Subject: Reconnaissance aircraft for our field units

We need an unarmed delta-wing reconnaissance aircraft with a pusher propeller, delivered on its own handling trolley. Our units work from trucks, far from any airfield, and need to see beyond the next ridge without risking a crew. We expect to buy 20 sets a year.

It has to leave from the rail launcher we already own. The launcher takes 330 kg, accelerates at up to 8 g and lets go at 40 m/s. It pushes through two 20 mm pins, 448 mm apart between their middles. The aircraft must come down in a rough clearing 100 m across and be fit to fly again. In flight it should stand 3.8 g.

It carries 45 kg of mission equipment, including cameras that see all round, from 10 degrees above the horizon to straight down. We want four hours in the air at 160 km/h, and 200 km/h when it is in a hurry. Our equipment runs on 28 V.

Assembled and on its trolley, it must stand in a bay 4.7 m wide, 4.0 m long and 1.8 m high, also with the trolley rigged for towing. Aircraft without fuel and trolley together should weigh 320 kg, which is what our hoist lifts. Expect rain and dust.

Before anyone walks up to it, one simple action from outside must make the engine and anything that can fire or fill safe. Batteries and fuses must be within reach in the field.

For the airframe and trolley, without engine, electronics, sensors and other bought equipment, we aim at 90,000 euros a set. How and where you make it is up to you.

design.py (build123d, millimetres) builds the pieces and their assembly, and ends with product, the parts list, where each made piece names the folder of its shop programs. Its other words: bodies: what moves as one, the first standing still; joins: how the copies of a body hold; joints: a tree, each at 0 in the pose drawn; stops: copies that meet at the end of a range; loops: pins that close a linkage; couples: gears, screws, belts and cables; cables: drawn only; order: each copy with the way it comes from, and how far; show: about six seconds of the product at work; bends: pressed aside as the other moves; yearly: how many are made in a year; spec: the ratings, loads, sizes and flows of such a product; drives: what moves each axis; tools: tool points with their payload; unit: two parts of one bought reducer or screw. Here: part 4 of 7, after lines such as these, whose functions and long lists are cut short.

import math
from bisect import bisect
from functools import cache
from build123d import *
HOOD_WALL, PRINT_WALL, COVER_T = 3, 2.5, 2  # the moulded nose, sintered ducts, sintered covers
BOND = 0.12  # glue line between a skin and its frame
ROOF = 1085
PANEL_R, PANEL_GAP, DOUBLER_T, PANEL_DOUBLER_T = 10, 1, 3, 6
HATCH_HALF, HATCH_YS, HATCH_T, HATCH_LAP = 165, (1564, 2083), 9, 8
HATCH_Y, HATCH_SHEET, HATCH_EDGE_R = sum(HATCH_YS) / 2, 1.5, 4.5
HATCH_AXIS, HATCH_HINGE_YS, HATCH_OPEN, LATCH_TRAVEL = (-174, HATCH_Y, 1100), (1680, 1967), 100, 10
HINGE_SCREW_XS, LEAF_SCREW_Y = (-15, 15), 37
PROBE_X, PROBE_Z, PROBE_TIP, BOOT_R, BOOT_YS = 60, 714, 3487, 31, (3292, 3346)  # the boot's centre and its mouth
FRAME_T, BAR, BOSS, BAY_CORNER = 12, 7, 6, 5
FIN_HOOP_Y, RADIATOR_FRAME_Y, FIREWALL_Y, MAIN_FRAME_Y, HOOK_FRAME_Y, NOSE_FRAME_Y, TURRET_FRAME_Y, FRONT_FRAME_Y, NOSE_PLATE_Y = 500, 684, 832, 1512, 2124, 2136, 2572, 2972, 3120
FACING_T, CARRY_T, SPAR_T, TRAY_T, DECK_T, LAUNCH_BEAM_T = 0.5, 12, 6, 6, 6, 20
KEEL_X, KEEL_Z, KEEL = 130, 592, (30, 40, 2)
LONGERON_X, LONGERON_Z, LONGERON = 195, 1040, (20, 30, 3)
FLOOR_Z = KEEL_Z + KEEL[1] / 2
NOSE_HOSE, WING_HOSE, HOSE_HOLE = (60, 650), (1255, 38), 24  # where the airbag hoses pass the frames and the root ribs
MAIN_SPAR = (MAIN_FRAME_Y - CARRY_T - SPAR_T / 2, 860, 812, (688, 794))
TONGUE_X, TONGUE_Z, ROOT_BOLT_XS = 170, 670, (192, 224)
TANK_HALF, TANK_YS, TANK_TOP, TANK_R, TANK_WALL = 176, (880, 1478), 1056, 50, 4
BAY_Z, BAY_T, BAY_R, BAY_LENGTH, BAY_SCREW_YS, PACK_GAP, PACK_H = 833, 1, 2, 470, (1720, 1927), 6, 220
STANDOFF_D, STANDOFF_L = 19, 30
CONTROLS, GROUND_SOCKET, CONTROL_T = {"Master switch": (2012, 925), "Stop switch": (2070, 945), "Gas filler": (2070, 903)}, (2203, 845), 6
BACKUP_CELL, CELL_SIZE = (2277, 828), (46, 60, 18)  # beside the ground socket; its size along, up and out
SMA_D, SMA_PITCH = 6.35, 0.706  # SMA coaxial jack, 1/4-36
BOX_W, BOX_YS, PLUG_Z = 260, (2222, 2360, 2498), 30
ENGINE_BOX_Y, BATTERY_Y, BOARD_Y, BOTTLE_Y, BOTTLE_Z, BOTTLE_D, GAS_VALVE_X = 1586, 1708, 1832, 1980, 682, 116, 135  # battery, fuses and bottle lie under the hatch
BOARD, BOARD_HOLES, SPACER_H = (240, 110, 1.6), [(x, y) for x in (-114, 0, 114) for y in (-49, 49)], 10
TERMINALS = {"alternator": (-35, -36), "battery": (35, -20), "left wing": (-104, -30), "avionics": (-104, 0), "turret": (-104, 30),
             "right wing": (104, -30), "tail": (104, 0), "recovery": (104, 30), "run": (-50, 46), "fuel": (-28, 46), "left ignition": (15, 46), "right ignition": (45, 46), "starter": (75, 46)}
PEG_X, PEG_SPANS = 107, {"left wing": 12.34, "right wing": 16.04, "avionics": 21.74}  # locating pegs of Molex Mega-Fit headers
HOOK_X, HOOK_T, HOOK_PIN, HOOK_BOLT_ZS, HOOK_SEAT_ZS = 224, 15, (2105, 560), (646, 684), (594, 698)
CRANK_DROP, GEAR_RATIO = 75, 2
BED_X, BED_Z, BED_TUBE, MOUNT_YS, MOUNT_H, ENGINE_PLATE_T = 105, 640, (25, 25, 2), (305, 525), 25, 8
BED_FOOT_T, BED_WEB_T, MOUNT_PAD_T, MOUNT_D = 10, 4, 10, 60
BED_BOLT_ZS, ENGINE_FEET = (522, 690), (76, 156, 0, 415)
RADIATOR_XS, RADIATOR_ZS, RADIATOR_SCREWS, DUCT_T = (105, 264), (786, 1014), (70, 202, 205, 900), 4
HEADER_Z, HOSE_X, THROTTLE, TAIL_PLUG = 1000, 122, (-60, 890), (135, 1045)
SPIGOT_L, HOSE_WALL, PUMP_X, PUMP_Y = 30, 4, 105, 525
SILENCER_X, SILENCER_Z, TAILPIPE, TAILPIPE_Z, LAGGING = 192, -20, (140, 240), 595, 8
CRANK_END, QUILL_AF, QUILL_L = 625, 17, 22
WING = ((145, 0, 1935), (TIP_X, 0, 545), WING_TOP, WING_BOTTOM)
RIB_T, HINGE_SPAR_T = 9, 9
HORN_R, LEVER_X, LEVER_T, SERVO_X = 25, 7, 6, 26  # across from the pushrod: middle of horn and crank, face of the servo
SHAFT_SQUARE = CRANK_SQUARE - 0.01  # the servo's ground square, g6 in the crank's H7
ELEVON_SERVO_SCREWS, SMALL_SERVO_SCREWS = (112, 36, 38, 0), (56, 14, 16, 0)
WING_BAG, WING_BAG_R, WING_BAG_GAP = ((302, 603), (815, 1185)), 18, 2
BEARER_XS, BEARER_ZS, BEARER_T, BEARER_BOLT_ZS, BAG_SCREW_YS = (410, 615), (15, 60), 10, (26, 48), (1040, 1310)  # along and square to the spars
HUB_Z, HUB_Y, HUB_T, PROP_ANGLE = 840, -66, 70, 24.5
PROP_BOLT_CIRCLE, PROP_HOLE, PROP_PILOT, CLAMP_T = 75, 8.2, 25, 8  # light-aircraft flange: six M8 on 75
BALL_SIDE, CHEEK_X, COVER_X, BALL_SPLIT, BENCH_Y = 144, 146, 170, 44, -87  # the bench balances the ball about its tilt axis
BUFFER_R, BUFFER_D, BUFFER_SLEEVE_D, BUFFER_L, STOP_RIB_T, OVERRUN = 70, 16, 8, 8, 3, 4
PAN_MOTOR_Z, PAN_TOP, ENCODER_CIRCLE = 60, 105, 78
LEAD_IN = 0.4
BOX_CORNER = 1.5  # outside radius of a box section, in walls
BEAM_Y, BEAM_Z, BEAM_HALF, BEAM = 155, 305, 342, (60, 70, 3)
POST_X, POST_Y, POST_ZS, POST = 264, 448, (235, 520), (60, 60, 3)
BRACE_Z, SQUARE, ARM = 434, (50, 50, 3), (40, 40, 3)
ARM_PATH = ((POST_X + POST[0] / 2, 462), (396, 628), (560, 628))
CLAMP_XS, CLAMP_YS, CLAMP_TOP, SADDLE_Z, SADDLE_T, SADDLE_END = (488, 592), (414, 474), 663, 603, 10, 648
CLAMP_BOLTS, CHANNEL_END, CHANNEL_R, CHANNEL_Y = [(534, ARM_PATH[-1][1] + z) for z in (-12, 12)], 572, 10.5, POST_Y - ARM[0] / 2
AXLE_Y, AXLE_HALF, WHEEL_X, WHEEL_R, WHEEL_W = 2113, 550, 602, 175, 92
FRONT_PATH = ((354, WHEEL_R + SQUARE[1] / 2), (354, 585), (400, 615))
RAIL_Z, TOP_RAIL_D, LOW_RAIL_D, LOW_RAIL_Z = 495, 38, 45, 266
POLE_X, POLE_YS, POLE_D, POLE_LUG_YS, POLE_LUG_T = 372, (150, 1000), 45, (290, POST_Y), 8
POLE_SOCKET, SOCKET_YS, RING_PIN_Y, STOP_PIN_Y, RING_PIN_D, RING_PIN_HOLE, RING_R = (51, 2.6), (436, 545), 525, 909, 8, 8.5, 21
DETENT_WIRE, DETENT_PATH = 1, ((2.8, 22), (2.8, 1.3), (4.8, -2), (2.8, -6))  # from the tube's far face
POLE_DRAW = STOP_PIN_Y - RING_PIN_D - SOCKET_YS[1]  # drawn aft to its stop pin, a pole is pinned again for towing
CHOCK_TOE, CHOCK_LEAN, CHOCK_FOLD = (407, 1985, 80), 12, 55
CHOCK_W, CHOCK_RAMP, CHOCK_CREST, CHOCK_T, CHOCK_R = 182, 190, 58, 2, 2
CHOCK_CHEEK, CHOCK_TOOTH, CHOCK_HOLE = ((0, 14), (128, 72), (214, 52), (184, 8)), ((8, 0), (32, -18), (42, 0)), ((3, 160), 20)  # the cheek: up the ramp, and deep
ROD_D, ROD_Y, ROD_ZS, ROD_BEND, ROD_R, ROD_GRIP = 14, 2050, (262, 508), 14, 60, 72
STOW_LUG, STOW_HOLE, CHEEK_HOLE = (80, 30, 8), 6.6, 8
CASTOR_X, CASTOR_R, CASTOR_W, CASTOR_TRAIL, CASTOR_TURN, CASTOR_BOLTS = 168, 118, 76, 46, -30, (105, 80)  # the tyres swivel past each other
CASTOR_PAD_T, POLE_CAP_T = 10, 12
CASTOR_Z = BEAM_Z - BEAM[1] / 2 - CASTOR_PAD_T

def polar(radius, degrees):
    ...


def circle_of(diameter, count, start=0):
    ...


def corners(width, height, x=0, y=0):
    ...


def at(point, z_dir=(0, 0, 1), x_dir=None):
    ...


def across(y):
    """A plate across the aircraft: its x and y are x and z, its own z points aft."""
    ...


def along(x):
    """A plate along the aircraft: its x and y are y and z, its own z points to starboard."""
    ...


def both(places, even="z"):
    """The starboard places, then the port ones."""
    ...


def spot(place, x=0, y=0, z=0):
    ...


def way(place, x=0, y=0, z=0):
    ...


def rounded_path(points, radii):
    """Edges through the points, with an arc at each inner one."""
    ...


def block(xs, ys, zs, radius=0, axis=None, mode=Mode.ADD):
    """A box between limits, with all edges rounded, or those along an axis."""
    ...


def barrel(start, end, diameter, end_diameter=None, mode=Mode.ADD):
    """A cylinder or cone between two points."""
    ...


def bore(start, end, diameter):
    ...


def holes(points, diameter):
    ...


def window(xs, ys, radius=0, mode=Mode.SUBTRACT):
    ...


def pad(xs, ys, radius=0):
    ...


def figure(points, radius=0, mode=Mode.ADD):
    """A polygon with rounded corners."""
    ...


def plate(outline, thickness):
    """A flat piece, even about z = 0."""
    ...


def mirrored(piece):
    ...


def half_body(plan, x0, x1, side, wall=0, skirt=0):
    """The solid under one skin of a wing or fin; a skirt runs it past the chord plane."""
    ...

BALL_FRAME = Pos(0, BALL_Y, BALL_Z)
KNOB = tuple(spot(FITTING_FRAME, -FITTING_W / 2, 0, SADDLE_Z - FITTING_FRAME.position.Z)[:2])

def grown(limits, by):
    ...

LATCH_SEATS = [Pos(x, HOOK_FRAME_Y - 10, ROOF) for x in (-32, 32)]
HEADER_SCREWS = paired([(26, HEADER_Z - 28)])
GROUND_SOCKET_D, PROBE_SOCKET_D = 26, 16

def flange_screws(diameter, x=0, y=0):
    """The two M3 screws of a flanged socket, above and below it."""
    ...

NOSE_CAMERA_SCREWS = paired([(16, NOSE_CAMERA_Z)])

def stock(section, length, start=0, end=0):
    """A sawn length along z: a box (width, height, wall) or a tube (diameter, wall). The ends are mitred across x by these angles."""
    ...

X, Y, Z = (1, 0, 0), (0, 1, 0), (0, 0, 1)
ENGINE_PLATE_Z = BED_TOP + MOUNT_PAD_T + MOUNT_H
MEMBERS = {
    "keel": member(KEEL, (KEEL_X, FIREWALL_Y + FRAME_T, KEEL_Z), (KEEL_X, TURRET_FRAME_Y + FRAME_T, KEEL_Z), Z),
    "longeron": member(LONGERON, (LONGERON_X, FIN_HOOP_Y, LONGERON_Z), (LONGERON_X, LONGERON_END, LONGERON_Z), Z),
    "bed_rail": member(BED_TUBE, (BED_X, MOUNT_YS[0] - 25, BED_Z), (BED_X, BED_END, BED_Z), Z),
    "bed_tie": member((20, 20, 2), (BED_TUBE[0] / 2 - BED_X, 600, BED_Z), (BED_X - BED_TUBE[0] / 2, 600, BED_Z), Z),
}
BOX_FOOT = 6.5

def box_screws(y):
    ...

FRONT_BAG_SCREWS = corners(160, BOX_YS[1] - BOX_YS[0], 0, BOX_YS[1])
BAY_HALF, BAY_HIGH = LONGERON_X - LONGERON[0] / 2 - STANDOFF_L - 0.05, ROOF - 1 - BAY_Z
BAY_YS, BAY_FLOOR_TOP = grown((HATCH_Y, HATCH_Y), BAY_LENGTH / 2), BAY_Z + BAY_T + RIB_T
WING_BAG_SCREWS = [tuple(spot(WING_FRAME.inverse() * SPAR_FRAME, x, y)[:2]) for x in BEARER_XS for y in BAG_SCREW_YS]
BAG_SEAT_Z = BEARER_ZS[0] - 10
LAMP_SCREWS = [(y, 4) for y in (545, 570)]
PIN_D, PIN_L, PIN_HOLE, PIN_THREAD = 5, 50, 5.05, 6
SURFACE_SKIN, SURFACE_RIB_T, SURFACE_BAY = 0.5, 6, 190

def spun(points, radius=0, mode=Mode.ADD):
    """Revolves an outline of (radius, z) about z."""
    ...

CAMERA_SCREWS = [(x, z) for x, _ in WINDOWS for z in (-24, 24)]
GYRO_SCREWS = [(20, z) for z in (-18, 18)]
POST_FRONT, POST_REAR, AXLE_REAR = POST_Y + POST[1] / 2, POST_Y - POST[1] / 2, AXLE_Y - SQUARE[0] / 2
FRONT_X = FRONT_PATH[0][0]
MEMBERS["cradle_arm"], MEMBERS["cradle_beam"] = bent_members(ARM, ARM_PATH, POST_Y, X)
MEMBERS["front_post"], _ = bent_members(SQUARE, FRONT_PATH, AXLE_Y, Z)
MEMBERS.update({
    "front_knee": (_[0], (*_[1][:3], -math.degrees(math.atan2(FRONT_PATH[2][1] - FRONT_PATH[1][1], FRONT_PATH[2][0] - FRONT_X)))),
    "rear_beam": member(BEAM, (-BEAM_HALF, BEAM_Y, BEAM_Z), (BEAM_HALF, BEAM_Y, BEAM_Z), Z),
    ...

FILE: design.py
def make_cradle_beam():
    place, sizes = MEMBERS["cradle_beam"]
    with BuildPart() as part:
        add(stock(*sizes))
        for x, z in CLAMP_BOLTS:
            bore(*(spot(place.inverse(), x, y, z) for y in CLAMP_YS), 6.6)
    return part.part


def clamp_channel():
    """Where the arm lies in a clamp block, seen from behind."""
    with BuildSketch() as outline:
        pad((CLAMP_XS[0] - 25, CHANNEL_END), grown((ARM_PATH[-1][1],) * 2, ARM[1] / 2 + 0.2), CHANNEL_R)
    return outline.sketch


def make_right_clamp_block():
    """Two bolts draw it onto the end of the cradle's arm; the knob clamps the wing's fitting to its shelf."""
    with BuildPart() as part:
        block(CLAMP_XS, CLAMP_YS, (SADDLE_Z, CLAMP_TOP))
        block((CLAMP_XS[0], SADDLE_END), CLAMP_YS, (SADDLE_Z - SADDLE_T, SADDLE_Z))
        extrude(clamp_channel().moved(across(CHANNEL_Y)), amount=60, dir=Y, mode=Mode.SUBTRACT)
        for x, z in CLAMP_BOLTS:
            bore((x, CLAMP_YS[0], z), (x, POST_Y, z), 6.6)
        bore((*KNOB, SADDLE_Z), (*KNOB, SADDLE_Z - SADDLE_T), 18)  # the knob floats 4 mm each way, for the weldment's scatter
    return part.part


def make_left_clamp_block():
    return mirrored(make_right_clamp_block())


def make_pole_socket():
    with BuildPart() as part:
        add(stock(*MEMBERS["pole_socket"][1]))
        bore(*((x, 0, RING_PIN_Y - SOCKET_YS[0]) for x in (-POLE_D, POLE_D)), RING_PIN_HOLE)
    return part.part


def make_axle_beam():
    return stock(*MEMBERS["axle_beam"][1])


def make_front_post():
    return stock(*MEMBERS["front_post"][1])


def make_front_knee():
    return stock(*MEMBERS["front_knee"][1])


def make_top_rail():
    return stock(*MEMBERS["top_rail"][1])


def make_low_rail():
    return stock(*MEMBERS["low_rail"][1])


def make_lifting_handle():
    return stock(*MEMBERS["lifting_handle"][1])


def make_tow_pole():
    """It slides in the rear lug and the socket; the ring pin locks it stowed or drawn out."""
    with BuildPart() as part:
        add(stock(*MEMBERS["tow_pole"][1]))
        for y in (RING_PIN_Y, RING_PIN_Y + POLE_DRAW):
            bore(*((x, 0, y - POLE_YS[0]) for x in (-POLE_D, POLE_D)), RING_PIN_HOLE)
        bore(*((0, y, STOP_PIN_Y - POLE_YS[0]) for y in (-POLE_D, POLE_D)), RING_PIN_HOLE)
    return part.part


def make_cradle_pin():
    return stock(*MEMBERS["cradle_pin"][1])


def make_rear_gusset():
    with BuildSketch() as outline:
        figure([(POST_REAR - 185, BEAM_Z + SQUARE[1] / 2), (POST_REAR, BEAM_Z + SQUARE[1] / 2), (POST_REAR, 480), (POST_REAR - 12, 480), (POST_REAR - 185, 340)])
    return plate(outline, 4)


def make_front_gusset():
    slope = (WHEEL_R - LOW_RAIL_Z) / (AXLE_REAR - POST_FRONT)
    foot = LOW_RAIL_Z + LOW_RAIL_D / 2 * math.hypot(1, slope)
    with BuildSketch() as outline:
        figure([(POST_FRONT, foot), (POST_FRONT + 270, foot + 270 * slope), (POST_FRONT + 270, foot), (POST_FRONT + 12, 440), (POST_FRONT, 440)])
    return plate(outline, 4)


def make_pin_gusset():
    """Props a cradle pin against its post"""
    post, top = FRONT_X - SQUARE[0] / 2, HOOK_PIN[1] - 10
    with BuildSketch() as outline:
        figure([(HOOK_X + 16, top), (HOOK_X + 16, top - 6), (post - 8, top - 60), (post, top - 60), (post, top)])
    return plate(outline, 4)


def make_pin_collar():
    """Keeps the hook on a cradle pin"""
    with BuildSketch() as outline:
        Circle(15)
    return plate(outline, 4)


def make_knee_cap():
    with BuildSketch() as outline:
        RectangleRounded(SQUARE[0], 62, 3)
        holes([(0, 12)], 8)
    return plate(outline, 4)


def pole_lug(start, hole):
    with BuildSketch() as outline:
        pad((start, POLE_X), (-20, 20))
        pad(grown((POLE_X, POLE_X), 40), (-44, 44), 14)
        holes([(POLE_X, 0)], hole)
    return plate(outline, POLE_LUG_T)


def make_rear_pole_lug():
    return pole_lug(POST_X + SQUARE[0] / 2, POLE_D + 1)


def make_front_pole_lug():
    return pole_lug(POST_X + POST[0] / 2, POLE_SOCKET[0] + 0.4)


def make_pole_cap():
    with BuildSketch() as outline:
        Circle(POLE_D / 2 + 4)
        holes([(0, 0)], 12)
    return plate(outline, POLE_CAP_T)


def make_castor_pad():
    with BuildSketch() as outline:
        RectangleRounded(140, 116, 10)
        holes(corners(*CASTOR_BOLTS), 10)
    return plate(outline, CASTOR_PAD_T)


def make_axle_cap():
    with BuildSketch() as outline:
        RectangleRounded(60, 60, 5)
        holes([(0, 0)], 25.3)
    return plate(outline, 8)


STUB_AXLE = (25, 2 * (WHEEL_X - AXLE_HALF - 8) + 8 + 20)


def make_stub_axle():
    with BuildPart() as part:
        barrel((0, 0, 0), (0, 0, STUB_AXLE[1]), STUB_AXLE[0])
        bore((0, 0, STUB_AXLE[1]), (0, 0, STUB_AXLE[1] - 18), 10)
    return part.part


def make_axle_washer():
    with BuildSketch() as outline:
        Circle(18)
        holes([(0, 0)], 10.5)
    return plate(outline, 4)


CHOCK_FRAME = at(CHOCK_TOE, (0, *polar(1, -CHOCK_LEAN)), (-1, 0, 0))  # y up the ramp, z into the wedge
CREST_FRAME = Pos(0, CHOCK_RAMP, CHOCK_R + CHOCK_T) * Rot(CHOCK_FOLD, 0, 0) * Pos(0, 0, -CHOCK_R - CHOCK_T)
ROD_X = FRONT_X + SQUARE[0] / 2 + STOW_LUG[2] + ROD_D / 2
# The outer faces of the two lugs that the chock is screwed to: behind its handle, and inside its cheek
STOW_SEATS = [Pos(0, ROD_Y, 490) * along(ROD_X - ROD_D / 2), Pos(0, 2066, FRONT_PATH[0][1] + STOW_LUG[1] / 2) * along(CHOCK_TOE[0] + CHOCK_W / 2 - CHOCK_T)]


def chock_faces():
    """The flats of the chock: the ramp, the crest from its fold, and a cheek as (up the ramp, deep)."""
    half, fold = CHOCK_W / 2 - CHOCK_R - CHOCK_T, CHOCK_R + CHOCK_T
    through = Plane(CHOCK_FRAME * CREST_FRAME * Pos(0, 0, CHOCK_T / 2))
    with BuildSketch() as ramp:
        figure([(-half, 0), *((-x, y) for x, y in CHOCK_TOOTH[::-1]), (half, 0), (half, CHOCK_RAMP), (-half, CHOCK_RAMP)])
        holes([(-CHOCK_HOLE[0][0], CHOCK_HOLE[0][1])], CHOCK_HOLE[1])
    with BuildSketch() as crest:
        pad((-half, half), (0, CHOCK_CREST))
        holes([tuple(through.to_local_coords(through.intersect(Axis((ROD_X, ROD_Y, 0), Z))))[:2]], ROD_D + 2.2)
    with BuildSketch() as cheek:
        figure([(0, fold), *CHOCK_CHEEK, (CHOCK_CHEEK[-1][0], fold)])
    return ramp.sketch, crest.sketch, cheek.sketch


def make_wheel_chock():
    """A wedge folded from one sheet: a ramp with a tooth that bites the ground, a crest, and two cheeks."""
    ramp, crest, cheek = chock_faces()
    half, fold = CHOCK_W / 2 - CHOCK_R - CHOCK_T, CHOCK_R + CHOCK_T
    with BuildPart() as part:
        extrude(cheek.moved(along(CHOCK_W / 2)), amount=CHOCK_T, dir=(-1, 0, 0))
        with BuildSketch(Plane.YZ.offset(half)):
            pad((0, CHOCK_CHEEK[-1][0]), (0, CHOCK_T))
        revolve(axis=Axis((half, 0, fold), (0, -1, 0)), revolution_arc=90)
        mirror(about=Plane.YZ)
        extrude(ramp, amount=CHOCK_T, dir=Z)
        with BuildSketch(Plane(across(CHOCK_RAMP))):
            pad((-half, half), (0, CHOCK_T))
        revolve(axis=Axis((0, CHOCK_RAMP, fold), X), revolution_arc=CHOCK_FOLD)
        extrude(crest.moved(CREST_FRAME), amount=CHOCK_T, dir=way(CREST_FRAME, z=1))
        bore(*(spot(CHOCK_FRAME.inverse() * STOW_SEATS[1], z=z) for z in (-1, 5)), CHEEK_HOLE)
    return part.part


def make_chock_handle():
    """A bright rod, welded through the chock's crest, by which it is set under a wheel without stooping."""
    with BuildPart() as part:
        with BuildLine(Plane.XZ) as path:
            Line((0, ROD_ZS[0]), (0, ROD_ZS[1]))
            bend = JernArc((0, ROD_ZS[1]), (0, 1), ROD_R, ROD_BEND)
            Line(bend @ 1, bend @ 1 + (bend % 1) * ROD_GRIP)
        with BuildSketch(Plane.XY.offset(ROD_ZS[0])):
            Circle(ROD_D / 2)
        sweep(path=path.wire())
        chamfer([edge for end in part.faces().filter_by(GeomType.PLANE) for edge in end.edges()], 1)
        bore(*((x, 0, STOW_SEATS[0].position.Z) for x in (-ROD_D, ROD_D)), STOW_HOLE)
    return part.part


def make_stowage_lug():
    with BuildSketch() as outline:
        pad((-14, STOW_LUG[0] - 14), grown((0, 0), STOW_LUG[1] / 2), 6)
        holes([(0, 0)], 6)
    return plate(outline, STOW_LUG[2])


# ================================================================ bought parts
def thread(diameter, start, end, male=False, pitch=None):
    pitch = pitch or {3: 0.5, 4: 0.7, 5: 0.8, 6: 1, 8: 1.25, 10: 1.5, 12: 1.75}[diameter]
    return {"male": male, "d": diameter, "pitch": pitch, "from": list(start), "to": list(end)}


ENGINE_FOOT_Z = ENGINE_PLATE_Z + ENGINE_PLATE_T - HUB_Z
FLANGE_Z = 2 * HUB_T
EXHAUST_SCREWS = [(y, 45) for y in (298, 382, 408, 492)]
ALTERNATOR_SCREWS = [(x, z - CRANK_DROP) for x, z in circle_of(150, 4, 45)]

THREADS = {
    "Engine": [*(thread(10, (x, y, ENGINE_FOOT_Z), (x, y, ENGINE_FOOT_Z + 25)) for x, y in corners(*ENGINE_FEET)),
               *(thread(8, (75, y, z), (59, y, z)) for y, z in EXHAUST_SCREWS), *(thread(6, (x, 625, z), (x, 609, z)) for x, z in ALTERNATOR_SCREWS)],
    "Propeller shaft": [thread(8, (x, y, FLANGE_Z), (x, y, FLANGE_Z + 12)) for x, y in circle_of(PROP_BOLT_CIRCLE, 6, 15)],
    "Engine mount": [thread(10, (0, 0, 0), (0, 0, -28), True), thread(10, (0, 0, MOUNT_H), (0, 0, MOUNT_H + 28), True)],
    "Radiator": [thread(5, (x, 0, z - RADIATOR_SCREWS[3]), (x, 11, z - RADIATOR_SCREWS[3])) for x, z in corners(*RADIATOR_SCREWS)],
    "Expansion tank": [thread(5, (x, 0, z - HEADER_Z), (x, 11, z - HEADER_Z)) for x, z in HEADER_SCREWS],
    "Elevon servo": [thread(5, (SERVO_X, y, z), (SERVO_X + 14, y, z)) for y, z in corners(*ELEVON_SERVO_SCREWS)],
    "Small servo": [thread(4, (SERVO_X, y, z), (SERVO_X + 14, y, z)) for y, z in corners(*SMALL_SERVO_SCREWS)],
    "Elevon servo shaft": [thread(5, (4.2, 0, 0), (15, 0, 0))],
    "Small servo shaft": [thread(5, (4.2, 0, 0), (15, 0, 0))],
    "Rod end": [thread(5, (12, 0, 0), (33, 0, 0), True)],
    "Front airbag": [thread(4, (x, y, 0), (x, y, -12)) for x, y in FRONT_BAG_SCREWS],
    "Landing lamp": [thread(5, (0, y, z), (14, y, z)) for y, z in LAMP_SCREWS],
    "Beacon": [thread(8, (0, 0, 0), (0, 0, -16), True)],
    "Whip antenna": [thread(8, (0, 0, 0), (0, 0, -11), True)],
    "Satellite antenna": [thread(8, (0, 0, 0), (0, 0, -14), True)],
    "Stub antenna": [thread(SMA_D, (0, 0, 0), (0, 0, -19), True, SMA_PITCH)],
    "Stub nut": [thread(SMA_D, (0, 0, 0), (0, 0, 3), False, SMA_PITCH)],
    "Probe sleeve": [thread(12, (0, 0, 0), (0, 0, -10), True)],
    "Probe socket": [thread(12, (0, 0, 0), (0, 0, -13))],
    "Hinge pin": [thread(PIN_THREAD, (0, 0, 0), (0, 0, SURFACE_RIB_T), True)],
    "Rudder pin": [thread(PIN_THREAD, (0, 0, 0), (0, 0, 2 * PIN_THREAD), True, -1.5)],
    "Standoff": [thread(5, (0, 0, 0), (0, 0, STANDOFF_L))],
    "Cover nut": [thread(3, (0, 0, 0), (0, 0, 4))],
    "Arming switch": [thread(8, (0, 0, 0), (0, 0, PANEL_DOUBLER_T), True)],
    **{name: [thread(12, (0, 0, 0), (0, 0, 9), True)] for name in CONTROLS},
    "Nose camera": [thread(4, (x, 0, 0), (x, 9, 0)) for x, _ in NOSE_CAMERA_SCREWS],
    "Thermal camera": [thread(4, (0, 0, z), (0, 10, z)) for _, z in CAMERA_SCREWS[:2]],
    "Daylight camera": [thread(4, (0, 0, z), (0, 10, z)) for _, z in CAMERA_SCREWS[:2]],
    "Gyro": [thread(4, (0, 0, z), (0, -10, z)) for _, z in GYRO_SCREWS],
    "Towing eye": [thread(12, (0, 0, 0), (0, 0, -24), True)],
    "Board spacer": [thread(3, (0, 0, 0), (0, 0, -5), True), thread(3, (0, 0, SPACER_H), (0, 0, 3))],
    "Airbag cover screw": [thread(4, (0, 0, 0), (0, 0, -12), True)],
    "Clamp knob": [thread(10, (0, 0, 0), (0, 0, -25), True)],
    "Wing screw": [thread(6, (0, 0, 0), (0, 0, -22), True)],
}


def threaded(name):
    for t in THREADS[name]:
        barrel(t["from"], t["to"], t["d"], mode=Mode.ADD if t["male"] else Mode.SUBTRACT)


def hexagon(flats, z0, z1, mode=Mode.ADD):
    with BuildSketch(Plane.XY.offset(z0)) as outline:
        RegularPolygon(flats / 2, 6, major_radius=False)
    extrude(outline.sketch, amount=z1 - z0, mode=mode)


@cache
def cap_screw(d, length):
    """ISO 4762"""
    head, key = {3: (5.5, 2.5), 4: (7, 3), 5: (8.5, 4), 6: (10, 5), 8: (13, 6), 10: (16, 8), 12: (18, 10)}[d]
    with BuildPart() as part:
        spun([(0, -length), (d / 2 - 0.4, -length), (d / 2, 0.4 - length), (d / 2, 0), (head / 2, 0), (head / 2, d), (0, d)])
        hexagon(key, 0.45 * d, d, Mode.SUBTRACT)
    return part.part


@cache
def button_screw(d, length):
    """ISO 7380"""
    with BuildPart() as part:
        spun([(0, -length), (d / 2 - 0.4, -length), (d / 2, 0.4 - length), (d / 2, 0), (0.95 * d, 0), (0.95 * d, 0.08 * d), (0.86 * d, 0.22 * d), (0.39 * d, 0.55 * d), (0, 0.55 * d)])
        hexagon(0.6 * d, 0.2 * d, d, Mode.SUBTRACT)
    return part.part


def nut(d, flats, high):
    with BuildPart() as part:
        hexagon(flats, 0, high)
        Hole(d / 2)
    return part.part


def ring(inside, outside, length):
    with BuildPart() as part:
        barrel((0, 0, 0), (0, 0, length), outside)
        if inside:
            Hole(inside / 2)
    return part.part


def hose_grommet(length):
    with BuildPart() as part:
        barrel((0, 0, -length), (0, 0, 0), HOSE_HOLE + 0.4)
        barrel((0, 0, 0), (0, 0, 2), HOSE_HOLE + 4)
        Hole(8)
    return part.part


PLUGGED = {"Handle plug": "lifting_handle", "Pole plug": "tow_pole", "Post plug": "rear_post", "Beam plug": "rear_beam", "Rail plug": "bed_rail"}


def tube_plug(name):
    """A rubber insert for the open end of a member; its ribs are drawn as one band, 1 mm over the bore"""
    *sizes, wall = MEMBERS[PLUGGED[name]][1][0]
    with BuildPart() as part:
        for inset, amount, mode in ((0, 3, Mode.ADD), (wall - 0.5, -12, Mode.ADD), (wall + 3, -12, Mode.SUBTRACT)):
            with BuildSketch():
                if len(sizes) == 1:
                    Circle(sizes[0] / 2 - inset)
                else:
                    RectangleRounded(sizes[0] - 2 * inset, sizes[1] - 2 * inset, BOX_CORNER * wall if inset == 0 else wall)
            extrude(amount=amount, mode=mode)
    return part.part


def plug_seats(name):
    place, (_, length, *_) = MEMBERS[PLUGGED[name]]
    start, end = place * Rot(180, 0, 0), place * Pos(0, 0, length)
    return both({"Rail plug": [start], "Post plug": [end, start]}.get(name, [end]), "y")


def spigot(root, tip, diameter):
    """A hose stub with a bead behind its tip."""
    run = (Vector(tip) - Vector(root)).normalized()
    barrel(root, tip, diameter)
    barrel(Vector(tip) - run * 5, Vector(tip) - run * 2, diameter + 2)


CYLINDER_YS = (340, 450)


def make_engine():
    """Crankcase, cylinders, gearbox housing, starter and water pump, about the propeller's axis"""
    low = -CRANK_DROP
    with BuildPart() as part:
        barrel((0, 96, 0), (0, 145, 0), 62, 110)
        with BuildSketch(Plane(across(145))):
            with Locations((0, low / 2 + 4)):
                SlotCenterToCenter(CRANK_DROP - 8, 128, rotation=90)
            with Locations(*((x, z + (low + 8) * (z < 0)) for x, z in circle_of(134, 8, 22.5))):
                Circle(8)
        extrude(amount=-60)
        barrel((0, 205, low), (0, 260, low), 110, 132)
        barrel((0, 260, low), (0, 555, low), 136)
        block((-80, 80), (265, 550), (low - 8, low + 8), 6, Axis.Z)
        barrel((0, 555, low), (0, 625, low), 172)
        block((-75, 75), (282, 508), (-40, 125), 14, Axis.Z)
        for x, y in corners(*ENGINE_FEET):
            barrel((x, y, ENGINE_FOOT_Z), (x, y, low), 28)
        barrel((0, 160, 88), (0, 276, 88), 62)
        barrel((-PUMP_X - 16, PUMP_Y, -40), (PUMP_X + 16, PUMP_Y, -40), 30)
        for x in (-PUMP_X, PUMP_X):
            spigot((x, PUMP_Y, -40), (x, PUMP_Y + 15 + SPIGOT_L, -40), 22)
        bore((0, 90, 0), (0, 200, 0), 35.1)
        bore((0, 158, 0), (0, 184, 0), 104)
        bore((0, 158, low), (0, 184, low), 56)
        bore((0, 150, low), (0, 625, low), 30.1)
        for y in CYLINDER_YS:
            bore((0, y - 32, low), (0, y + 32, low), 92)
        bore((0, 568, low), (0, 604, low), 134)
        threaded("Engine")
    return part.part


def make_cylinder_head():
    with BuildPart() as part:
        block((-80, 80), (278, 512), (125, 162), 16, Axis.Z)
        for y in range(300, 500, 24):
            block((-84, 84), (y - 4, y + 4), (128, 158))
        for y in CYLINDER_YS:
            for x in (-22, 22):
                barrel((x, y, 162), (x, y, 178), 22)
                barrel((x, y, 178), (x, y, 212), 16)
        spigot((0, 480, HEADER_Z - HUB_Z), (0, 512 + SPIGOT_L, HEADER_Z - HUB_Z), 25)
    return part.part


def quill(flats, length, mode=Mode.ADD):
    with BuildSketch(Plane(across(CRANK_END))) as outline:
        RegularPolygon(flats / 2, 6, major_radius=False)
    extrude(outline.sketch, amount=length, mode=mode)


def make_crankshaft():
    """With its pinion, webs and magneto flywheel, and the hexagon socket that drives the alternator."""
    with BuildPart() as part:
        barrel((0, 150.1, 0), (0, CRANK_END - 0.1, 0), 30)
        barrel((0, 160, 0), (0, 182, 0), 2 * CRANK_DROP / (1 + GEAR_RATIO) - 0.4)
        for y in CYLINDER_YS:
            for side in (1, -1):
                barrel((0, y + side * 9, 0), (0, y + side * 30, 0), 88)
        barrel((0, 570, 0), (0, 602, 0), 130)
        quill(QUILL_AF + 0.05, QUILL_L, Mode.SUBTRACT)
    return part.part


def make_propeller_shaft():
    with BuildPart() as part:
        barrel((0, 0, HUB_T / 2), (0, 0, FLANGE_Z), PROP_PILOT - 0.2)  # the pilot centres both halves
        barrel((0, 0, FLANGE_Z), (0, 0, FLANGE_Z + 12), 100)
        barrel((0, 0, FLANGE_Z), (0, 0, 199.9 - HUB_Y), 35)
        barrel((0, 0, 158.1 - HUB_Y), (0, 0, 182 - HUB_Y), 2 * CRANK_DROP * GEAR_RATIO / (1 + GEAR_RATIO) - 0.4)
        threaded("Propeller shaft")
    return part.part


def make_carburettor():
    with BuildPart() as part:
        barrel((0, 0, 0), (-90, 0, 0), 44)
        barrel((-50, 0, 0), (-50, 0, 62), 36)
        barrel((-50, 0, 62), (-50, 0, 72), 8)
        block((-74, -26), (-24, 24), (-62, -16), 8)
        barrel((-90, 0, 0), (-150, 0, 0), 88, 62)
    return part.part


def make_ignition_box():
    with BuildPart() as part:
        block((-26, 26), (0, 34), (0, 70), 4, Axis.Y)
    return part.part


def exhaust_pipes(lagging=0):
    """Headers, silencer and the tailpipe, which leaves downward through the belly, clear of the propeller"""
    more, elbow = 2 * lagging, (*TAILPIPE, SILENCER_Z)
    with BuildPart() as part:
        for y0, y1, d0, d1 in ((300 - lagging, 400, 44, 96), (400, 590, 96, None), (590, 630 + lagging, 96, 50)):
            barrel((SILENCER_X, y0, SILENCER_Z), (SILENCER_X, y1, SILENCER_Z), d0 + more, d1 and d1 + more)
        for y in CYLINDER_YS:
            barrel((83 + more, y, 45), (150, y, 45), 44 + more)
            with Locations((150, y, 45)):
                Sphere(24 + lagging)
            barrel((150, y, 45), (SILENCER_X - 4, y, SILENCER_Z + 4), 42 + more)
        barrel((SILENCER_X, 315, SILENCER_Z), elbow, 36 + more)
        with Locations(elbow):
            Sphere(20 + lagging)
        barrel(elbow, (*TAILPIPE, TAILPIPE_Z - HUB_Z + more), 34 + more)
    return part.part


def make_exhaust():
    with BuildPart() as part:
        block((75, 83), (288, 502), (18, 72), 8, Axis.X)
        add(exhaust_pipes())
        bore((*TAILPIPE, SILENCER_Z), (*TAILPIPE, TAILPIPE_Z - HUB_Z), 30)
        for y, z in EXHAUST_SCREWS:
            bore((75, y, z), (83, y, z), 9)
    return part.part


def make_exhaust_jacket():
    """Silica mat in stainless foil: about 95 C outside with the pipes at 400 C"""
    with BuildPart() as part:
        add(exhaust_pipes(LAGGING))
        add(exhaust_pipes(), mode=Mode.SUBTRACT)
    return part.part


def make_alternator():
    with BuildPart() as part:
        barrel((0, CRANK_END, -CRANK_DROP), (0, CRANK_END + 8, -CRANK_DROP), 168)
        barrel((0, CRANK_END + 8, -CRANK_DROP), (0, 750, -CRANK_DROP), 116)
        for y in range(645, 740, 15):
            barrel((0, y, -CRANK_DROP), (0, y + 5, -CRANK_DROP), 126)
        bore((0, CRANK_END, -CRANK_DROP), (0, 740, -CRANK_DROP), 22.1)
        bore((0, 645, -CRANK_DROP), (0, 720, -CRANK_DROP), 66)
        for x, z in ALTERNATOR_SCREWS:
            bore((x, CRANK_END, z), (x, CRANK_END + 8, z), 6.6)
    return part.part


def make_alternator_rotor():
    """Its hexagon quill takes 3 N m from the crankshaft."""
    with BuildPart() as part:
        quill(QUILL_AF, QUILL_L)
        barrel((0, CRANK_END, 0), (0, 739.9, 0), 22)
        barrel((0, 645.1, 0), (0, 719.9, 0), 65)
    return part.part


def make_engine_mount():
    with BuildPart() as part:
        barrel((0, 0, 0), (0, 0, MOUNT_H), MOUNT_D)
        threaded("Engine mount")
    return part.part


def make_radiator():
    """It fits either side; the two spigots without a hose are blind."""
    half = (RADIATOR_ZS[1] - RADIATOR_ZS[0]) / 2
    with BuildPart() as part:
        block(RADIATOR_XS, (0, 72), (-half, half), 6, Axis.Y)
        for x in range(RADIATOR_XS[0] + 10, RADIATOR_XS[1] - 10, 12):
            block((x, x + 6), (0, 72), (28 - half, half - 28), mode=Mode.SUBTRACT)
        for z in (14 - half, half - 14):
            spigot((RADIATOR_XS[0], 36, z), (RADIATOR_XS[0] - SPIGOT_L, 36, z), 22)
            spigot((HOSE_X, 0, z), (HOSE_X, -FRAME_T - SPIGOT_L, z), 22)
        threaded("Radiator")
    return part.part


def make_expansion_tank():
    with BuildPart() as part:
        block((-38, 38), (0, 72), (-40, 30), 10, Axis.Y)
        for side in (1, -1):
            spigot((0, 36, 0), (side * (38 + SPIGOT_L), 36, 0), 22)
        spigot((0, 0, 0), (0, -FRAME_T - SPIGOT_L, 0), 25)
        barrel((0, 36, 30), (0, 36, 46), 32)
        barrel((0, 36, 46), (0, 36, 56), 48)
        threaded("Expansion tank")
    return part.part


def firewall_unit(diameter, zs):
    with BuildPart() as part:
        block((-44, 44), (-3, 0), (-12, 12))
        barrel((0, -diameter / 2 - 1, zs[0]), (0, -diameter / 2 - 1, zs[1]), diameter)
        barrel((0, -diameter / 2 - 1, zs[1]), (0, -diameter / 2 - 1, zs[1] + 12), diameter / 2)
        for x in (-36, 36):
            bore((x, -3, 0), (x, 0, 0), 5.5)
    return part.part


def make_fuel_pump():
    return firewall_unit(46, (-30, 22))


def make_fuel_valve():
    """Covers the hose's hole in the firewall; it shuts without current, and has a drain cock below."""
    return firewall_unit(44, (-35, 18))


def make_overflow_bottle():
    return firewall_unit(52, (-30, 130))


def make_filler_cap():
    with BuildPart() as part:
        spun([(0, -14), (18, -14), (18, -12), (13, -12), (13, 0), (29, 0), (29, 8), (24, 11), (0, 11)])
        block((-4, 4), (-18, 18), (11, 20), 3, Axis.X)
    return part.part


def make_tank_pad():
    """The full tank leans on it at the launch."""
    with BuildPart() as part:
        block((-35, 35), (FIREWALL_Y + FRAME_T, TANK_YS[0]), (780, 1000))
    return part.part


def make_front_tank_pad():
    """On the main carry-through; the tank leans on it when the canopy opens"""
    with BuildPart() as part:
        block((-120, 120), (TANK_YS[1], MAIN_FRAME_Y - CARRY_T), (TONGUE_Z + 2, MAIN_SPAR[2]))
    return part.part


def make_tank_outlet():
    with BuildPart() as part:
        spun([(0, -10), (4, -10), (5.5, -8), (4, -8), (4, 0), (11, 0), (11, 4), (4, 4), (4, 18), (0, 18)])
        Hole(2.5)
    return part.part


def make_tank_strap():
    with BuildSketch() as inside:
        pad((-TANK_HALF, TANK_HALF), (FLOOR_Z, TANK_TOP), TANK_R)
        edge, low, corner = KEEL_X + KEEL[0] / 2, FLOOR_Z - KEEL[1], BOX_CORNER * KEEL[2]
        pad((-edge, edge), (low, FLOOR_Z), corner)
        x, z, _ = Vector(edge - corner, low + corner) + Vector(polar(corner, -22))
        figure([(-x, z), (x, z), (TANK_HALF, FLOOR_Z + 36), (TANK_HALF, 800), (-TANK_HALF, 800), (-TANK_HALF, FLOOR_Z + 36)])
    with BuildSketch() as outline:
        offset(inside.sketch, amount=1.6)
        add(inside.sketch, mode=Mode.SUBTRACT)
    return plate(outline, 35)


def equipment_box(high):
    """A shielded case with a foot flange, cooling ribs, a power socket to port and a signal socket to starboard."""
    with BuildPart() as part:
        block(grown((0, 0), BOX_W / 2 + 16), (-56, 56), (0, BOX_FOOT), 5, Axis.Z)
        block(grown((0, 0), BOX_W / 2), (-58, 58), (0, high), 6, Axis.Z)
        for y in range(-40, 41, 20):
            block((-110, 110), (y - 2, y + 2), (high, high + 5))
        barrel((-BOX_W / 2 - 16, 0, PLUG_Z), (BOX_W / 2 + 16, 0, PLUG_Z), 30)
        with Locations(*box_screws(0)):
            Hole(2.25)
    return part.part


def make_distribution_board():
    with BuildPart() as part:
        with BuildSketch():
            Rectangle(*BOARD[:2])
            holes(BOARD_HOLES, 3.2)
            for name, span in PEG_SPANS.items():
                x, y = TERMINALS[name]
                holes([(math.copysign(PEG_X, x), y + side * span / 2) for side in (1, -1)], 3)
        extrude(amount=BOARD[2])
    return part.part


def make_board_spacer():
    with BuildPart() as part:
        hexagon(5.5, 0, SPACER_H)
        threaded("Board spacer")
    return part.part


def make_gas_bottle():
    with BuildPart() as part:
        barrel((0, 0, -150), (0, 0, GAS_VALVE_X - 25), BOTTLE_D)
        fillet(part.edges().filter_by(GeomType.CIRCLE), 40)
        barrel((0, 0, GAS_VALVE_X - 25), (0, 0, GAS_VALVE_X), 28)
        block((-22, 22), (-22, 22), (GAS_VALVE_X - 15, GAS_VALVE_X + 15), 4)
    return part.part


def make_bottle_clamp():
    drop = BOTTLE_Z - FLOOR_Z - TRAY_T
    with BuildPart() as part:
        with BuildSketch():
            Circle(BOTTLE_D / 2 + 2)
            pad((-80, 80), (-drop, 3 - drop))
            pad((-25, 25), (-drop, -45))
            holes([(0, 0)], BOTTLE_D)
        extrude(amount=10, both=True)
        for x in (-70, 70):
            bore((x, -drop, 0), (x, 3 - drop, 0), 4.5)
    return part.part


def make_parachute():
    with BuildPart() as part:
        block(grown((0, 0), BAY_HALF - BAY_T - PACK_GAP), grown(BAY_YS, -RIB_T - PACK_GAP), (0, PACK_H), 30)
    return part.part


def make_front_airbag():
    with BuildPart() as part:
        block((-104, 104), (NOSE_FRAME_Y + 40, TURRET_FRAME_Y - 15), (-132, 0), 16)
        threaded("Front airbag")
    return part.part


@cache
def make_right_wing_airbag():
    """It goes in from below; its four screws lie at the top of wells."""
    with BuildPart() as part:
        block(*WING_BAG, (-100, 0), WING_BAG_R, Axis.Z)
        add(half_body(WING, *WING_BAG[0], -1, COVER_T + BOND, 10), mode=Mode.INTERSECT)
        block(*WING_BAG, (0, BEARER_ZS[0]), WING_BAG_R, Axis.Z)
        for x, y in WING_BAG_SCREWS:
            bore((x, y, -100), (x, y, BAG_SEAT_Z), 12)
            bore((x, y, BAG_SEAT_Z), (x, y, BEARER_ZS[0]), 5.5)
    return part.part


def hinge_pin(name):
    """Its outer end is threaded into the end rib, with a locking patch, or forms its thread in the frame; it screws out again by the hexagon socket."""
    with BuildPart() as part:
        barrel((0, 0, 0), (0, 0, PIN_L), PIN_D)
        chamfer(part.edges().sort_by(Axis.Z)[-1], LEAD_IN)
        threaded(name)
        hexagon(3, 0, 4, Mode.SUBTRACT)
    return part.part


def control(name):
    """A locking toggle switch, or the gas filling valve, on its M12 bush."""
    with BuildPart() as part:
        barrel((0, 0, -26), (0, 0, 0), 22)
        threaded(name)
        barrel((0, 0, 9), (0, 0, 19), *((8,) if name == "Gas filler" else (4, 7)))
    return part.part


ARMING_DEPTH = HOOD_WALL + 0.05 + PANEL_DOUBLER_T


def make_arming_switch():
    with BuildPart() as part:
        barrel((0, 0, -20), (0, 0, 0), 16)
        threaded("Arming switch")
        bore((0, 0, -12), (0, 0, PANEL_DOUBLER_T), 4)
    return part.part


def make_safety_pin():
    """With its streamer; it is pulled before the launch."""
    with BuildPart() as part:
        barrel((0, 0, -12), (0, 0, ARMING_DEPTH + 1), 4)
        barrel((0, 0, ARMING_DEPTH + 1), (0, 0, ARMING_DEPTH + 9), 12)
        with BuildSketch(Plane.XY.offset(ARMING_DEPTH + 4)):
            figure([(6, -3), (-6, 6), (-88, -62), (-58, -84)], 3)
        extrude(amount=2)
    return part.part


def flange_socket(diameter, zs, face):
    """A round socket between zs, whose flange lies behind a plate at z = face."""
    barrel((0, 0, zs[0]), (0, 0, zs[1]), diameter)
    block(grown((0, 0), diameter / 2 + 2), grown((0, 0), diameter / 2 + 10), (face - 3, face), 4, Axis.Z)
    for x, y in flange_screws(diameter):
        bore((x, y, face - 3), (x, y, face), 3.4)


def make_ground_socket():
    with BuildPart() as part:
        flange_socket(GROUND_SOCKET_D, (-16, 20), 0)
        bore((0, 0, 8), (0, 0, 20), GROUND_SOCKET_D - 5)
        block((-1.5, 1.5), (8, 12), (8, 20))
    return part.part


def make_backup_cell():
    """Its foot takes a screw above and below; its plug is on the underside."""
    length, high, out = CELL_SIZE
    with BuildPart() as part:
        block(grown((0, 0), length / 2), grown((0, 0), high / 2), (0, out), 4, Axis.Z)
        block((-10, 10), grown((0, 0), high / 2 + 12), (0, 3), 4, Axis.Z)
        for x, y in flange_screws(high + 2):
            bore((x, y, 0), (x, y, 3), 3.4)
    return part.part


def make_probe_socket():
    with BuildPart() as part:
        flange_socket(PROBE_SOCKET_D, (-26, 0), -DECK_T)
        threaded("Probe socket")
        bore((0, 0, 0), (0, 0, -21), 8.1)
        block((-4, 4), (3.05, 5), (-21, -13))
    return part.part


def make_eye_bolt():
    with BuildPart() as part:
        barrel((0, 0, 0), (0, 0, 8), 28, 20)
        add(Solid.make_torus(19, 5.5, Plane(origin=(0, 0, 27), x_dir=Z, z_dir=X)))
        threaded("Towing eye")
    return part.part


def make_hatch_hinge_base():
    """About the hinge's axis; the lug behind the knuckle stops the open hatch."""
    seat, screw_y = ROOF - HATCH_AXIS[2], -LONGERON_X - HATCH_AXIS[0]
    with BuildPart() as part:
        block((-25, 25), (-30, 6), (seat, seat + 3))
        for side in (1, -1):
            block((side * 15, side * 25), (-6, 6), (seat, 0))
            barrel((side * 15, 0, 0), (side * 25, 0, 0), 12)
        barrel((-25, 0, 0), (25, 0, 0), 5)
        with BuildSketch(Plane.YZ):
            stop = [spot(Rot(0, 0, HATCH_OPEN), y, seat + HATCH_T + 3 + BOND)[:2] for y in (9, 15)]
            figure([(-16, seat), (-8, seat), (-8, stop[0][1]), tuple(stop[0]), tuple(stop[1]), (-16, stop[1][1])])
        extrude(amount=6, both=True)
        with Locations(*((x, screw_y) for x in HINGE_SCREW_XS)):
            Hole(2.75)
    return part.part


def make_hatch_hinge_leaf():
    seat = ROOF + BOND + HATCH_T - HATCH_AXIS[2]
    with BuildPart() as part:
        barrel((-14.8, 0, 0), (14.8, 0, 0), 12)
        block((-14.8, 14.8), (0, 20), (seat, seat + 3))
        block((-25, 25), (18, 46), (seat, seat + 3))
        bore((-25, 0, 0), (25, 0, 0), 5.1)
        with Locations(*((x, LEAF_SCREW_Y) for x in HINGE_SCREW_XS)):
            Hole(2.25)
    return part.part


LATCH_BOLT_Z = BOND + HATCH_T + 0.5  # room for the hatch's tolerance and its paint


def make_hatch_latch():
    """The origin is on the roof, at the hatch's front edge."""
    screw_y = LATCH_SEATS[0].position.Y - HATCH_YS[1]
    with BuildPart() as part:
        block((-40, 40), (screw_y - 10, screw_y + 10), (0, 3), 4, Axis.Z)
        block((-22, 22), (2, 50), (0, 20), 4, Axis.Y)
        block((-8.1, 8.1), (0, 20), (LATCH_BOLT_Z - 0.05, LATCH_BOLT_Z + 6.05), mode=Mode.SUBTRACT)
        block((-12.1, 12.1), (20, 32 + LATCH_TRAVEL), (LATCH_BOLT_Z - 0.05, LATCH_BOLT_Z + 6.05), mode=Mode.SUBTRACT)
        with Locations((-32, screw_y), (32, screw_y)):
            Hole(2.25)
    return part.part


def make_latch_bolt():
    with BuildPart() as part:
        block((-8, 8), (-7, 20), (LATCH_BOLT_Z, LATCH_BOLT_Z + 6))
        chamfer(part.edges().filter_by(Axis.X).group_by(Axis.Y)[0].sort_by(Axis.Z)[-1], 4)
        block((-12, 12), (20, 32), (LATCH_BOLT_Z, LATCH_BOLT_Z + 6))
    return part.part


def servo_case(name, length, ys, thick):
    with BuildPart() as part:
        block((SERVO_X, SERVO_X + length), ys, (-thick / 2, thick / 2), thick / 8, Axis.X)
        barrel((SERVO_X + length / 2, ys[1], 0), (SERVO_X + length / 2, ys[1] + 8, 0), 14)
        bore((SERVO_X, 0, 0), (SERVO_X + 14, 0, 0), 12.05)
        bore((SERVO_X + 8, 0, 0), (SERVO_X + 14, 0, 0), 16.1)
        threaded(name)
    return part.part


def make_elevon_servo():
    return servo_case("Elevon servo", 104, (-30, 107), 58)


def make_small_servo():
    return servo_case("Small servo", 50, (-20, 82), 28)


def make_servo_shaft():
    with BuildPart() as part:
        flats = grown((0, 0), SHAFT_SQUARE / 2)
        block((4.2, 10), flats, flats)
        chamfer(part.faces().sort_by(Axis.X)[0].edges(), LEAD_IN)
        barrel((10, 0, 0), (SERVO_X + 13.9, 0, 0), 12)
        barrel((SERVO_X + 8.1, 0, 0), (SERVO_X + 13.9, 0, 0), 16)
        threaded("Elevon servo shaft")
    return part.part


def make_rod_end():
    with BuildPart() as part:
        Cylinder(9, 6)
        barrel((7, 0, 0), (12, 0, 0), 5)
        threaded("Rod end")
        Sphere(5.6, mode=Mode.SUBTRACT)
    return part.part


def make_rod_end_ball():
    with BuildPart() as part:
        Sphere(5.55)
        Cylinder(6, 8, mode=Mode.INTERSECT)
        Cylinder(2.51, 9, mode=Mode.SUBTRACT)
    return part.part


def lamp(diameter, sunk, high, name=None):
    """A domed light on z = 0."""
    with BuildPart() as part:
        barrel((0, 0, -sunk), (0, 0, high), diameter)
        fillet(part.edges().sort_by(Axis.Z)[-1], 0.45 * diameter)
        if name:
            threaded(name)
    return part.part


def make_landing_lamp():
    with BuildPart() as part:
        block((0, 85), (535, 580), (-8, 18), 4, Axis.X)
        barrel((62, 580, 5), (62, 600, 5), 18, 26)
        threaded("Landing lamp")
    return part.part


WHIP_JACK = 54


def make_whip_antenna():
    """Its feed runs through the bush to an SMA jack, which stands clear below the longeron."""
    with BuildPart() as part:
        spun([(0, 0), (9, 0), (9, 26), (3, 50), (2.5, 216), (0, 218)])
        threaded("Whip antenna")
        barrel((0, 0, 0), (0, 0, -WHIP_JACK), SMA_D)
    return part.part


def make_stub_antenna():
    with BuildPart() as part:
        spun([(0, 0), (9, 0), (9, 5), (3, 9), (3, 34), (6, 37), (6, 43), (0, 46)])
        threaded("Stub antenna")
    return part.part


def make_satellite_antenna():
    with BuildPart() as part:
        block((-22, 22), (-50, 50), (0, 9), 10, Axis.Z)
        chamfer(part.edges().group_by(Axis.Z)[-1], 3)
        threaded("Satellite antenna")
    return part.part


PROBE_HEAD = BOOT_YS[1] + 24 - NOSE_PLATE_Y - DECK_T


def make_air_data_probe():
    """A round root that deepens into a raked blade with the static ports, and a shrouded pitot mouth at its foot.
    Its stem ends in a plug with a flat, which mates blind with the socket on the nose plate and clocks the head; y points down."""
    tip, drop = PROBE_TIP - NOSE_PLATE_Y - DECK_T, 25
    with BuildPart() as part:
        for z, width, high in ((PROBE_HEAD, 38, 41), (tip - 10, 20, 62)):
            with BuildSketch(Plane.XY.offset(z)):
                with Locations((0, high / 2 - 20.5)):
                    SlotOverall(high, width, rotation=90)
        loft()
        block((-12, 12), (-22, -17), (PROBE_HEAD + 3, tip), 2, Axis.Z)
        split(bisect_by=Plane((0, drop - 10, tip - 10), z_dir=(0, 0.45, -1)))
        barrel((0, drop, tip - 18), (0, drop, tip), 34)
        bore((0, drop, tip - 9), (0, drop, tip), 26)
        barrel((0, drop, tip - 10), (0, drop, tip - 1), 14, 8)
        bore((0, drop, tip - 12), (0, drop, tip), 4)
        for y in (-6, 3):
            bore((-20, y, tip - 32), (20, y, tip - 32), 3)
        barrel((0, 0, -20), (0, 0, PROBE_HEAD), 8)
        block((-4, 4), (3, 5), (-20, -12), mode=Mode.SUBTRACT)
    return part.part


def make_probe_sleeve():
    """The captive coupling sleeve, turned from outside by its collar."""
    with BuildPart() as part:
        barrel((0, 0, 0), (0, 0, PROBE_HEAD), 16)
        spun([(0, PROBE_HEAD - 23), (14, PROBE_HEAD - 23), (21, PROBE_HEAD - 8), (21, PROBE_HEAD), (0, PROBE_HEAD)])
        threaded("Probe sleeve")
        Hole(4)
    return part.part


def camera(name, width, high, body, lens, length):
    with BuildPart() as part:
        block((-width / 2, width / 2), (0, body), (-high / 2, high / 2), 5, Axis.Y)
        barrel((0, body, 0), (0, length - 20, 0), 0.7 * lens, lens)
        barrel((0, length - 20, 0), (0, length, 0), lens)
        threaded(name)
    return part.part


def make_gyro():
    with BuildPart() as part:
        block((-28, 28), (-45, 0), (-28, 28), 5, Axis.Y)
        threaded("Gyro")
    return part.part


def make_pan_encoder():
    with BuildPart() as part:
        add(ring(61, 84, 8))
        with PolarLocations(ENCODER_CIRCLE / 2, 3):
            Hole(1.7)
    return part.part


def make_slip_ring():
    with BuildPart() as part:
        spun([(4.05, -40), (11, -40), (11, 0), (22, 0), (22, 3), (0, 3), (0, -20), (4.05, -20)])
        with PolarLocations(17.5, 3, 60):
            Hole(1.7)
    return part.part


def make_slip_ring_rotor():
    with BuildPart() as part:
        spun([(0, -50), (11.95, -50), (11.95, -41), (4, -41), (4, -20.1), (0, -20.1)])
    return part.part


def tyre(radius, rim, width, blocks=0):
    with BuildPart() as part:
        with BuildSketch(Plane.XZ) as section:
            pad((rim, radius), (-width / 2, width / 2))
            fillet(section.vertices().group_by(Axis.X)[-1], 0.42 * width)
            fillet(section.vertices().group_by(Axis.X)[0], 0.18 * width)
            for z in (-0.2 * width, 0.2 * width):
                window((radius - 6, radius + 1), (z - 2, z + 2))
        revolve(axis=Axis.Z)
        if blocks:
            with Locations((0, 0, -0.39 * width), (0, 0, 0.39 * width)), PolarLocations(radius - 8, blocks):
                Box(22, 6, 0.24 * width, mode=Mode.SUBTRACT)
    return part.part


def wheel_rim(radius, width, hub, axle):
    half = [(axle / 2, hub / 2), (axle / 2 + 10, hub / 2), (axle / 2 + 14, 12), (radius - 24, 4), (radius - 10, 8), (radius - 6, width / 2), (radius, width / 2)]
    with BuildPart() as part:
        spun(half + [(r, -z) for r, z in half[::-1]])
    return part.part


def make_castor_plate():
    with BuildPart() as part:
        block((-68, 68), (-55, 55), (-6, 0), 10, Axis.Z)
        spun([(0, -6), (44, -6), (44, -13), (10, -13), (10, -19.2), (16, -19.2), (16, -22), (0, -22)])
        with Locations(*corners(*CASTOR_BOLTS)):
            Hole(5.5)
    return part.part


def make_castor_fork():
    """With its axle and brake pedal; the wheel trails toward -y."""
    axle, half = CASTOR_R - CASTOR_Z, CASTOR_W / 2 + 4
    with BuildPart() as part:
        with BuildSketch(Plane.YZ):
            figure([(46, -13.1), (-44, -13.1), (-CASTOR_TRAIL - 26, axle - 20), (-CASTOR_TRAIL + 22, axle - 20), (46, -50)], 10)
        extrude(amount=half + 5, both=True)
        block((-half, half), (-200, 200), (-300, -19.1), mode=Mode.SUBTRACT)
        with BuildSketch(Plane.YZ):
            figure([(36, -14), (36, -18), (78, -42), (88, -95), (93, -94), (83, -38)])
        extrude(amount=16, both=True)
        barrel((-half - 9, -CASTOR_TRAIL, axle), (half + 9, -CASTOR_TRAIL, axle), 20)
        bore((0, 0, 0), (0, 0, -20), 20.1)
    return part.part


def ring_pin(grip):
    """A pin for a tube of this diameter, with an eye for its ring and a slot for its detent."""
    r = RING_PIN_D / 2
    with BuildPart() as part:
        spun([(0, -grip - 12), (r - 1, -grip - 12), (r, -grip - 10), (r, 0), (2 * r, 0), (2 * r, 12), (2 * r - 2, 14), (0, 14)])
        bore((-10, 0, 8), (10, 0, 8), 6)
        block((0.5, r + 1), grown((0, 0), DETENT_WIRE / 2 + 0.02), (-grip - 8, DETENT_PATH[0][1] - grip), mode=Mode.SUBTRACT)
    return part.part


def pin_detent(grip):
    """The spring wire whose hump catches behind the tube, and sinks into its slot when the pin is pulled."""
    path = Wire(rounded_path(DETENT_PATH, (2, 1.5))).moved(Pos(0, 0, -grip) * across(0))
    with BuildPart() as part:
        with BuildSketch(Plane(path @ 0, z_dir=path % 0)):
            Circle(DETENT_WIRE / 2)
        sweep(path=path)
    return part.part


def make_pull_ring():
    with BuildPart() as part:
        Torus(RING_R, 2)
    return part.part


def make_spring_clip():
    """Hangs by its loop, which lies about the origin; the legs point to -y."""
    with BuildPart() as part:
        path = Wire(rounded_path([(-6, -44), (-6, 6), (6, 6), (6, -6), (-2, -14), (6, -24), (-2, -34), (5, -44)], (5, 5, 4, 4, 4, 4)))
        with BuildSketch(Plane(path @ 0, z_dir=path % 0)):
            Circle(1.25)
        sweep(path=path)
    return part.part


def make_wing_screw():
    with BuildPart() as part:
        spun([(0, 0), (8, 0), (8, 4), (6, 6), (6, 52), (0, 54)])
        with BuildSketch(Plane.YZ):
            figure([(-5, 34), (5, 34), (24, 52), (18, 66), (0, 50), (-18, 66), (-24, 52)], 4)
        extrude(amount=1.5, both=True)
        threaded("Wing screw")
    return part.part


def make_clamp_knob():
    with BuildPart() as part:
        spun([(0, 0), (11, 0), (11, 14), (25, 17), (25, 27), (0, 30)])
        with PolarLocations(29, 6):
            Cylinder(9, 80, mode=Mode.SUBTRACT)
        threaded("Clamp knob")
    return part.part


# ================================================================ fasteners and their seats
AFT, DOWN, INBOARD = (0, -1, 0), (0, 0, -1), (-1, 0, 0)
TRAY_TOP = FLOOR_Z + TRAY_T
HATCH_TOP = ROOF + BOND + HATCH_T
CORE_TOP = HATCH_TOP - HATCH_SHEET - BOND
CHEEKS = [BALL_FRAME, BALL_FRAME * Rot(0, 0, 180)]
TILTS = [cheek * along(CHEEK_X) for cheek in CHEEKS]
BUFFER_SEAT = BALL_FRAME * at((BALL_SIDE, -BUFFER_R, 0), X)
CASTORS = [Pos(side * CASTOR_X, BEAM_Y, CASTOR_Z) for side in (1, -1)]
CASTOR_WHEELS = [castor * Rot(0, 0, CASTOR_TURN) * Pos(0, -CASTOR_TRAIL, CASTOR_R - CASTOR_Z) * along(0) for castor in CASTORS]
WHEELS = both(at((WHEEL_X, AXLE_Y, WHEEL_R), X))
AXLE_END = AXLE_HALF - 20 + STUB_AXLE[1]
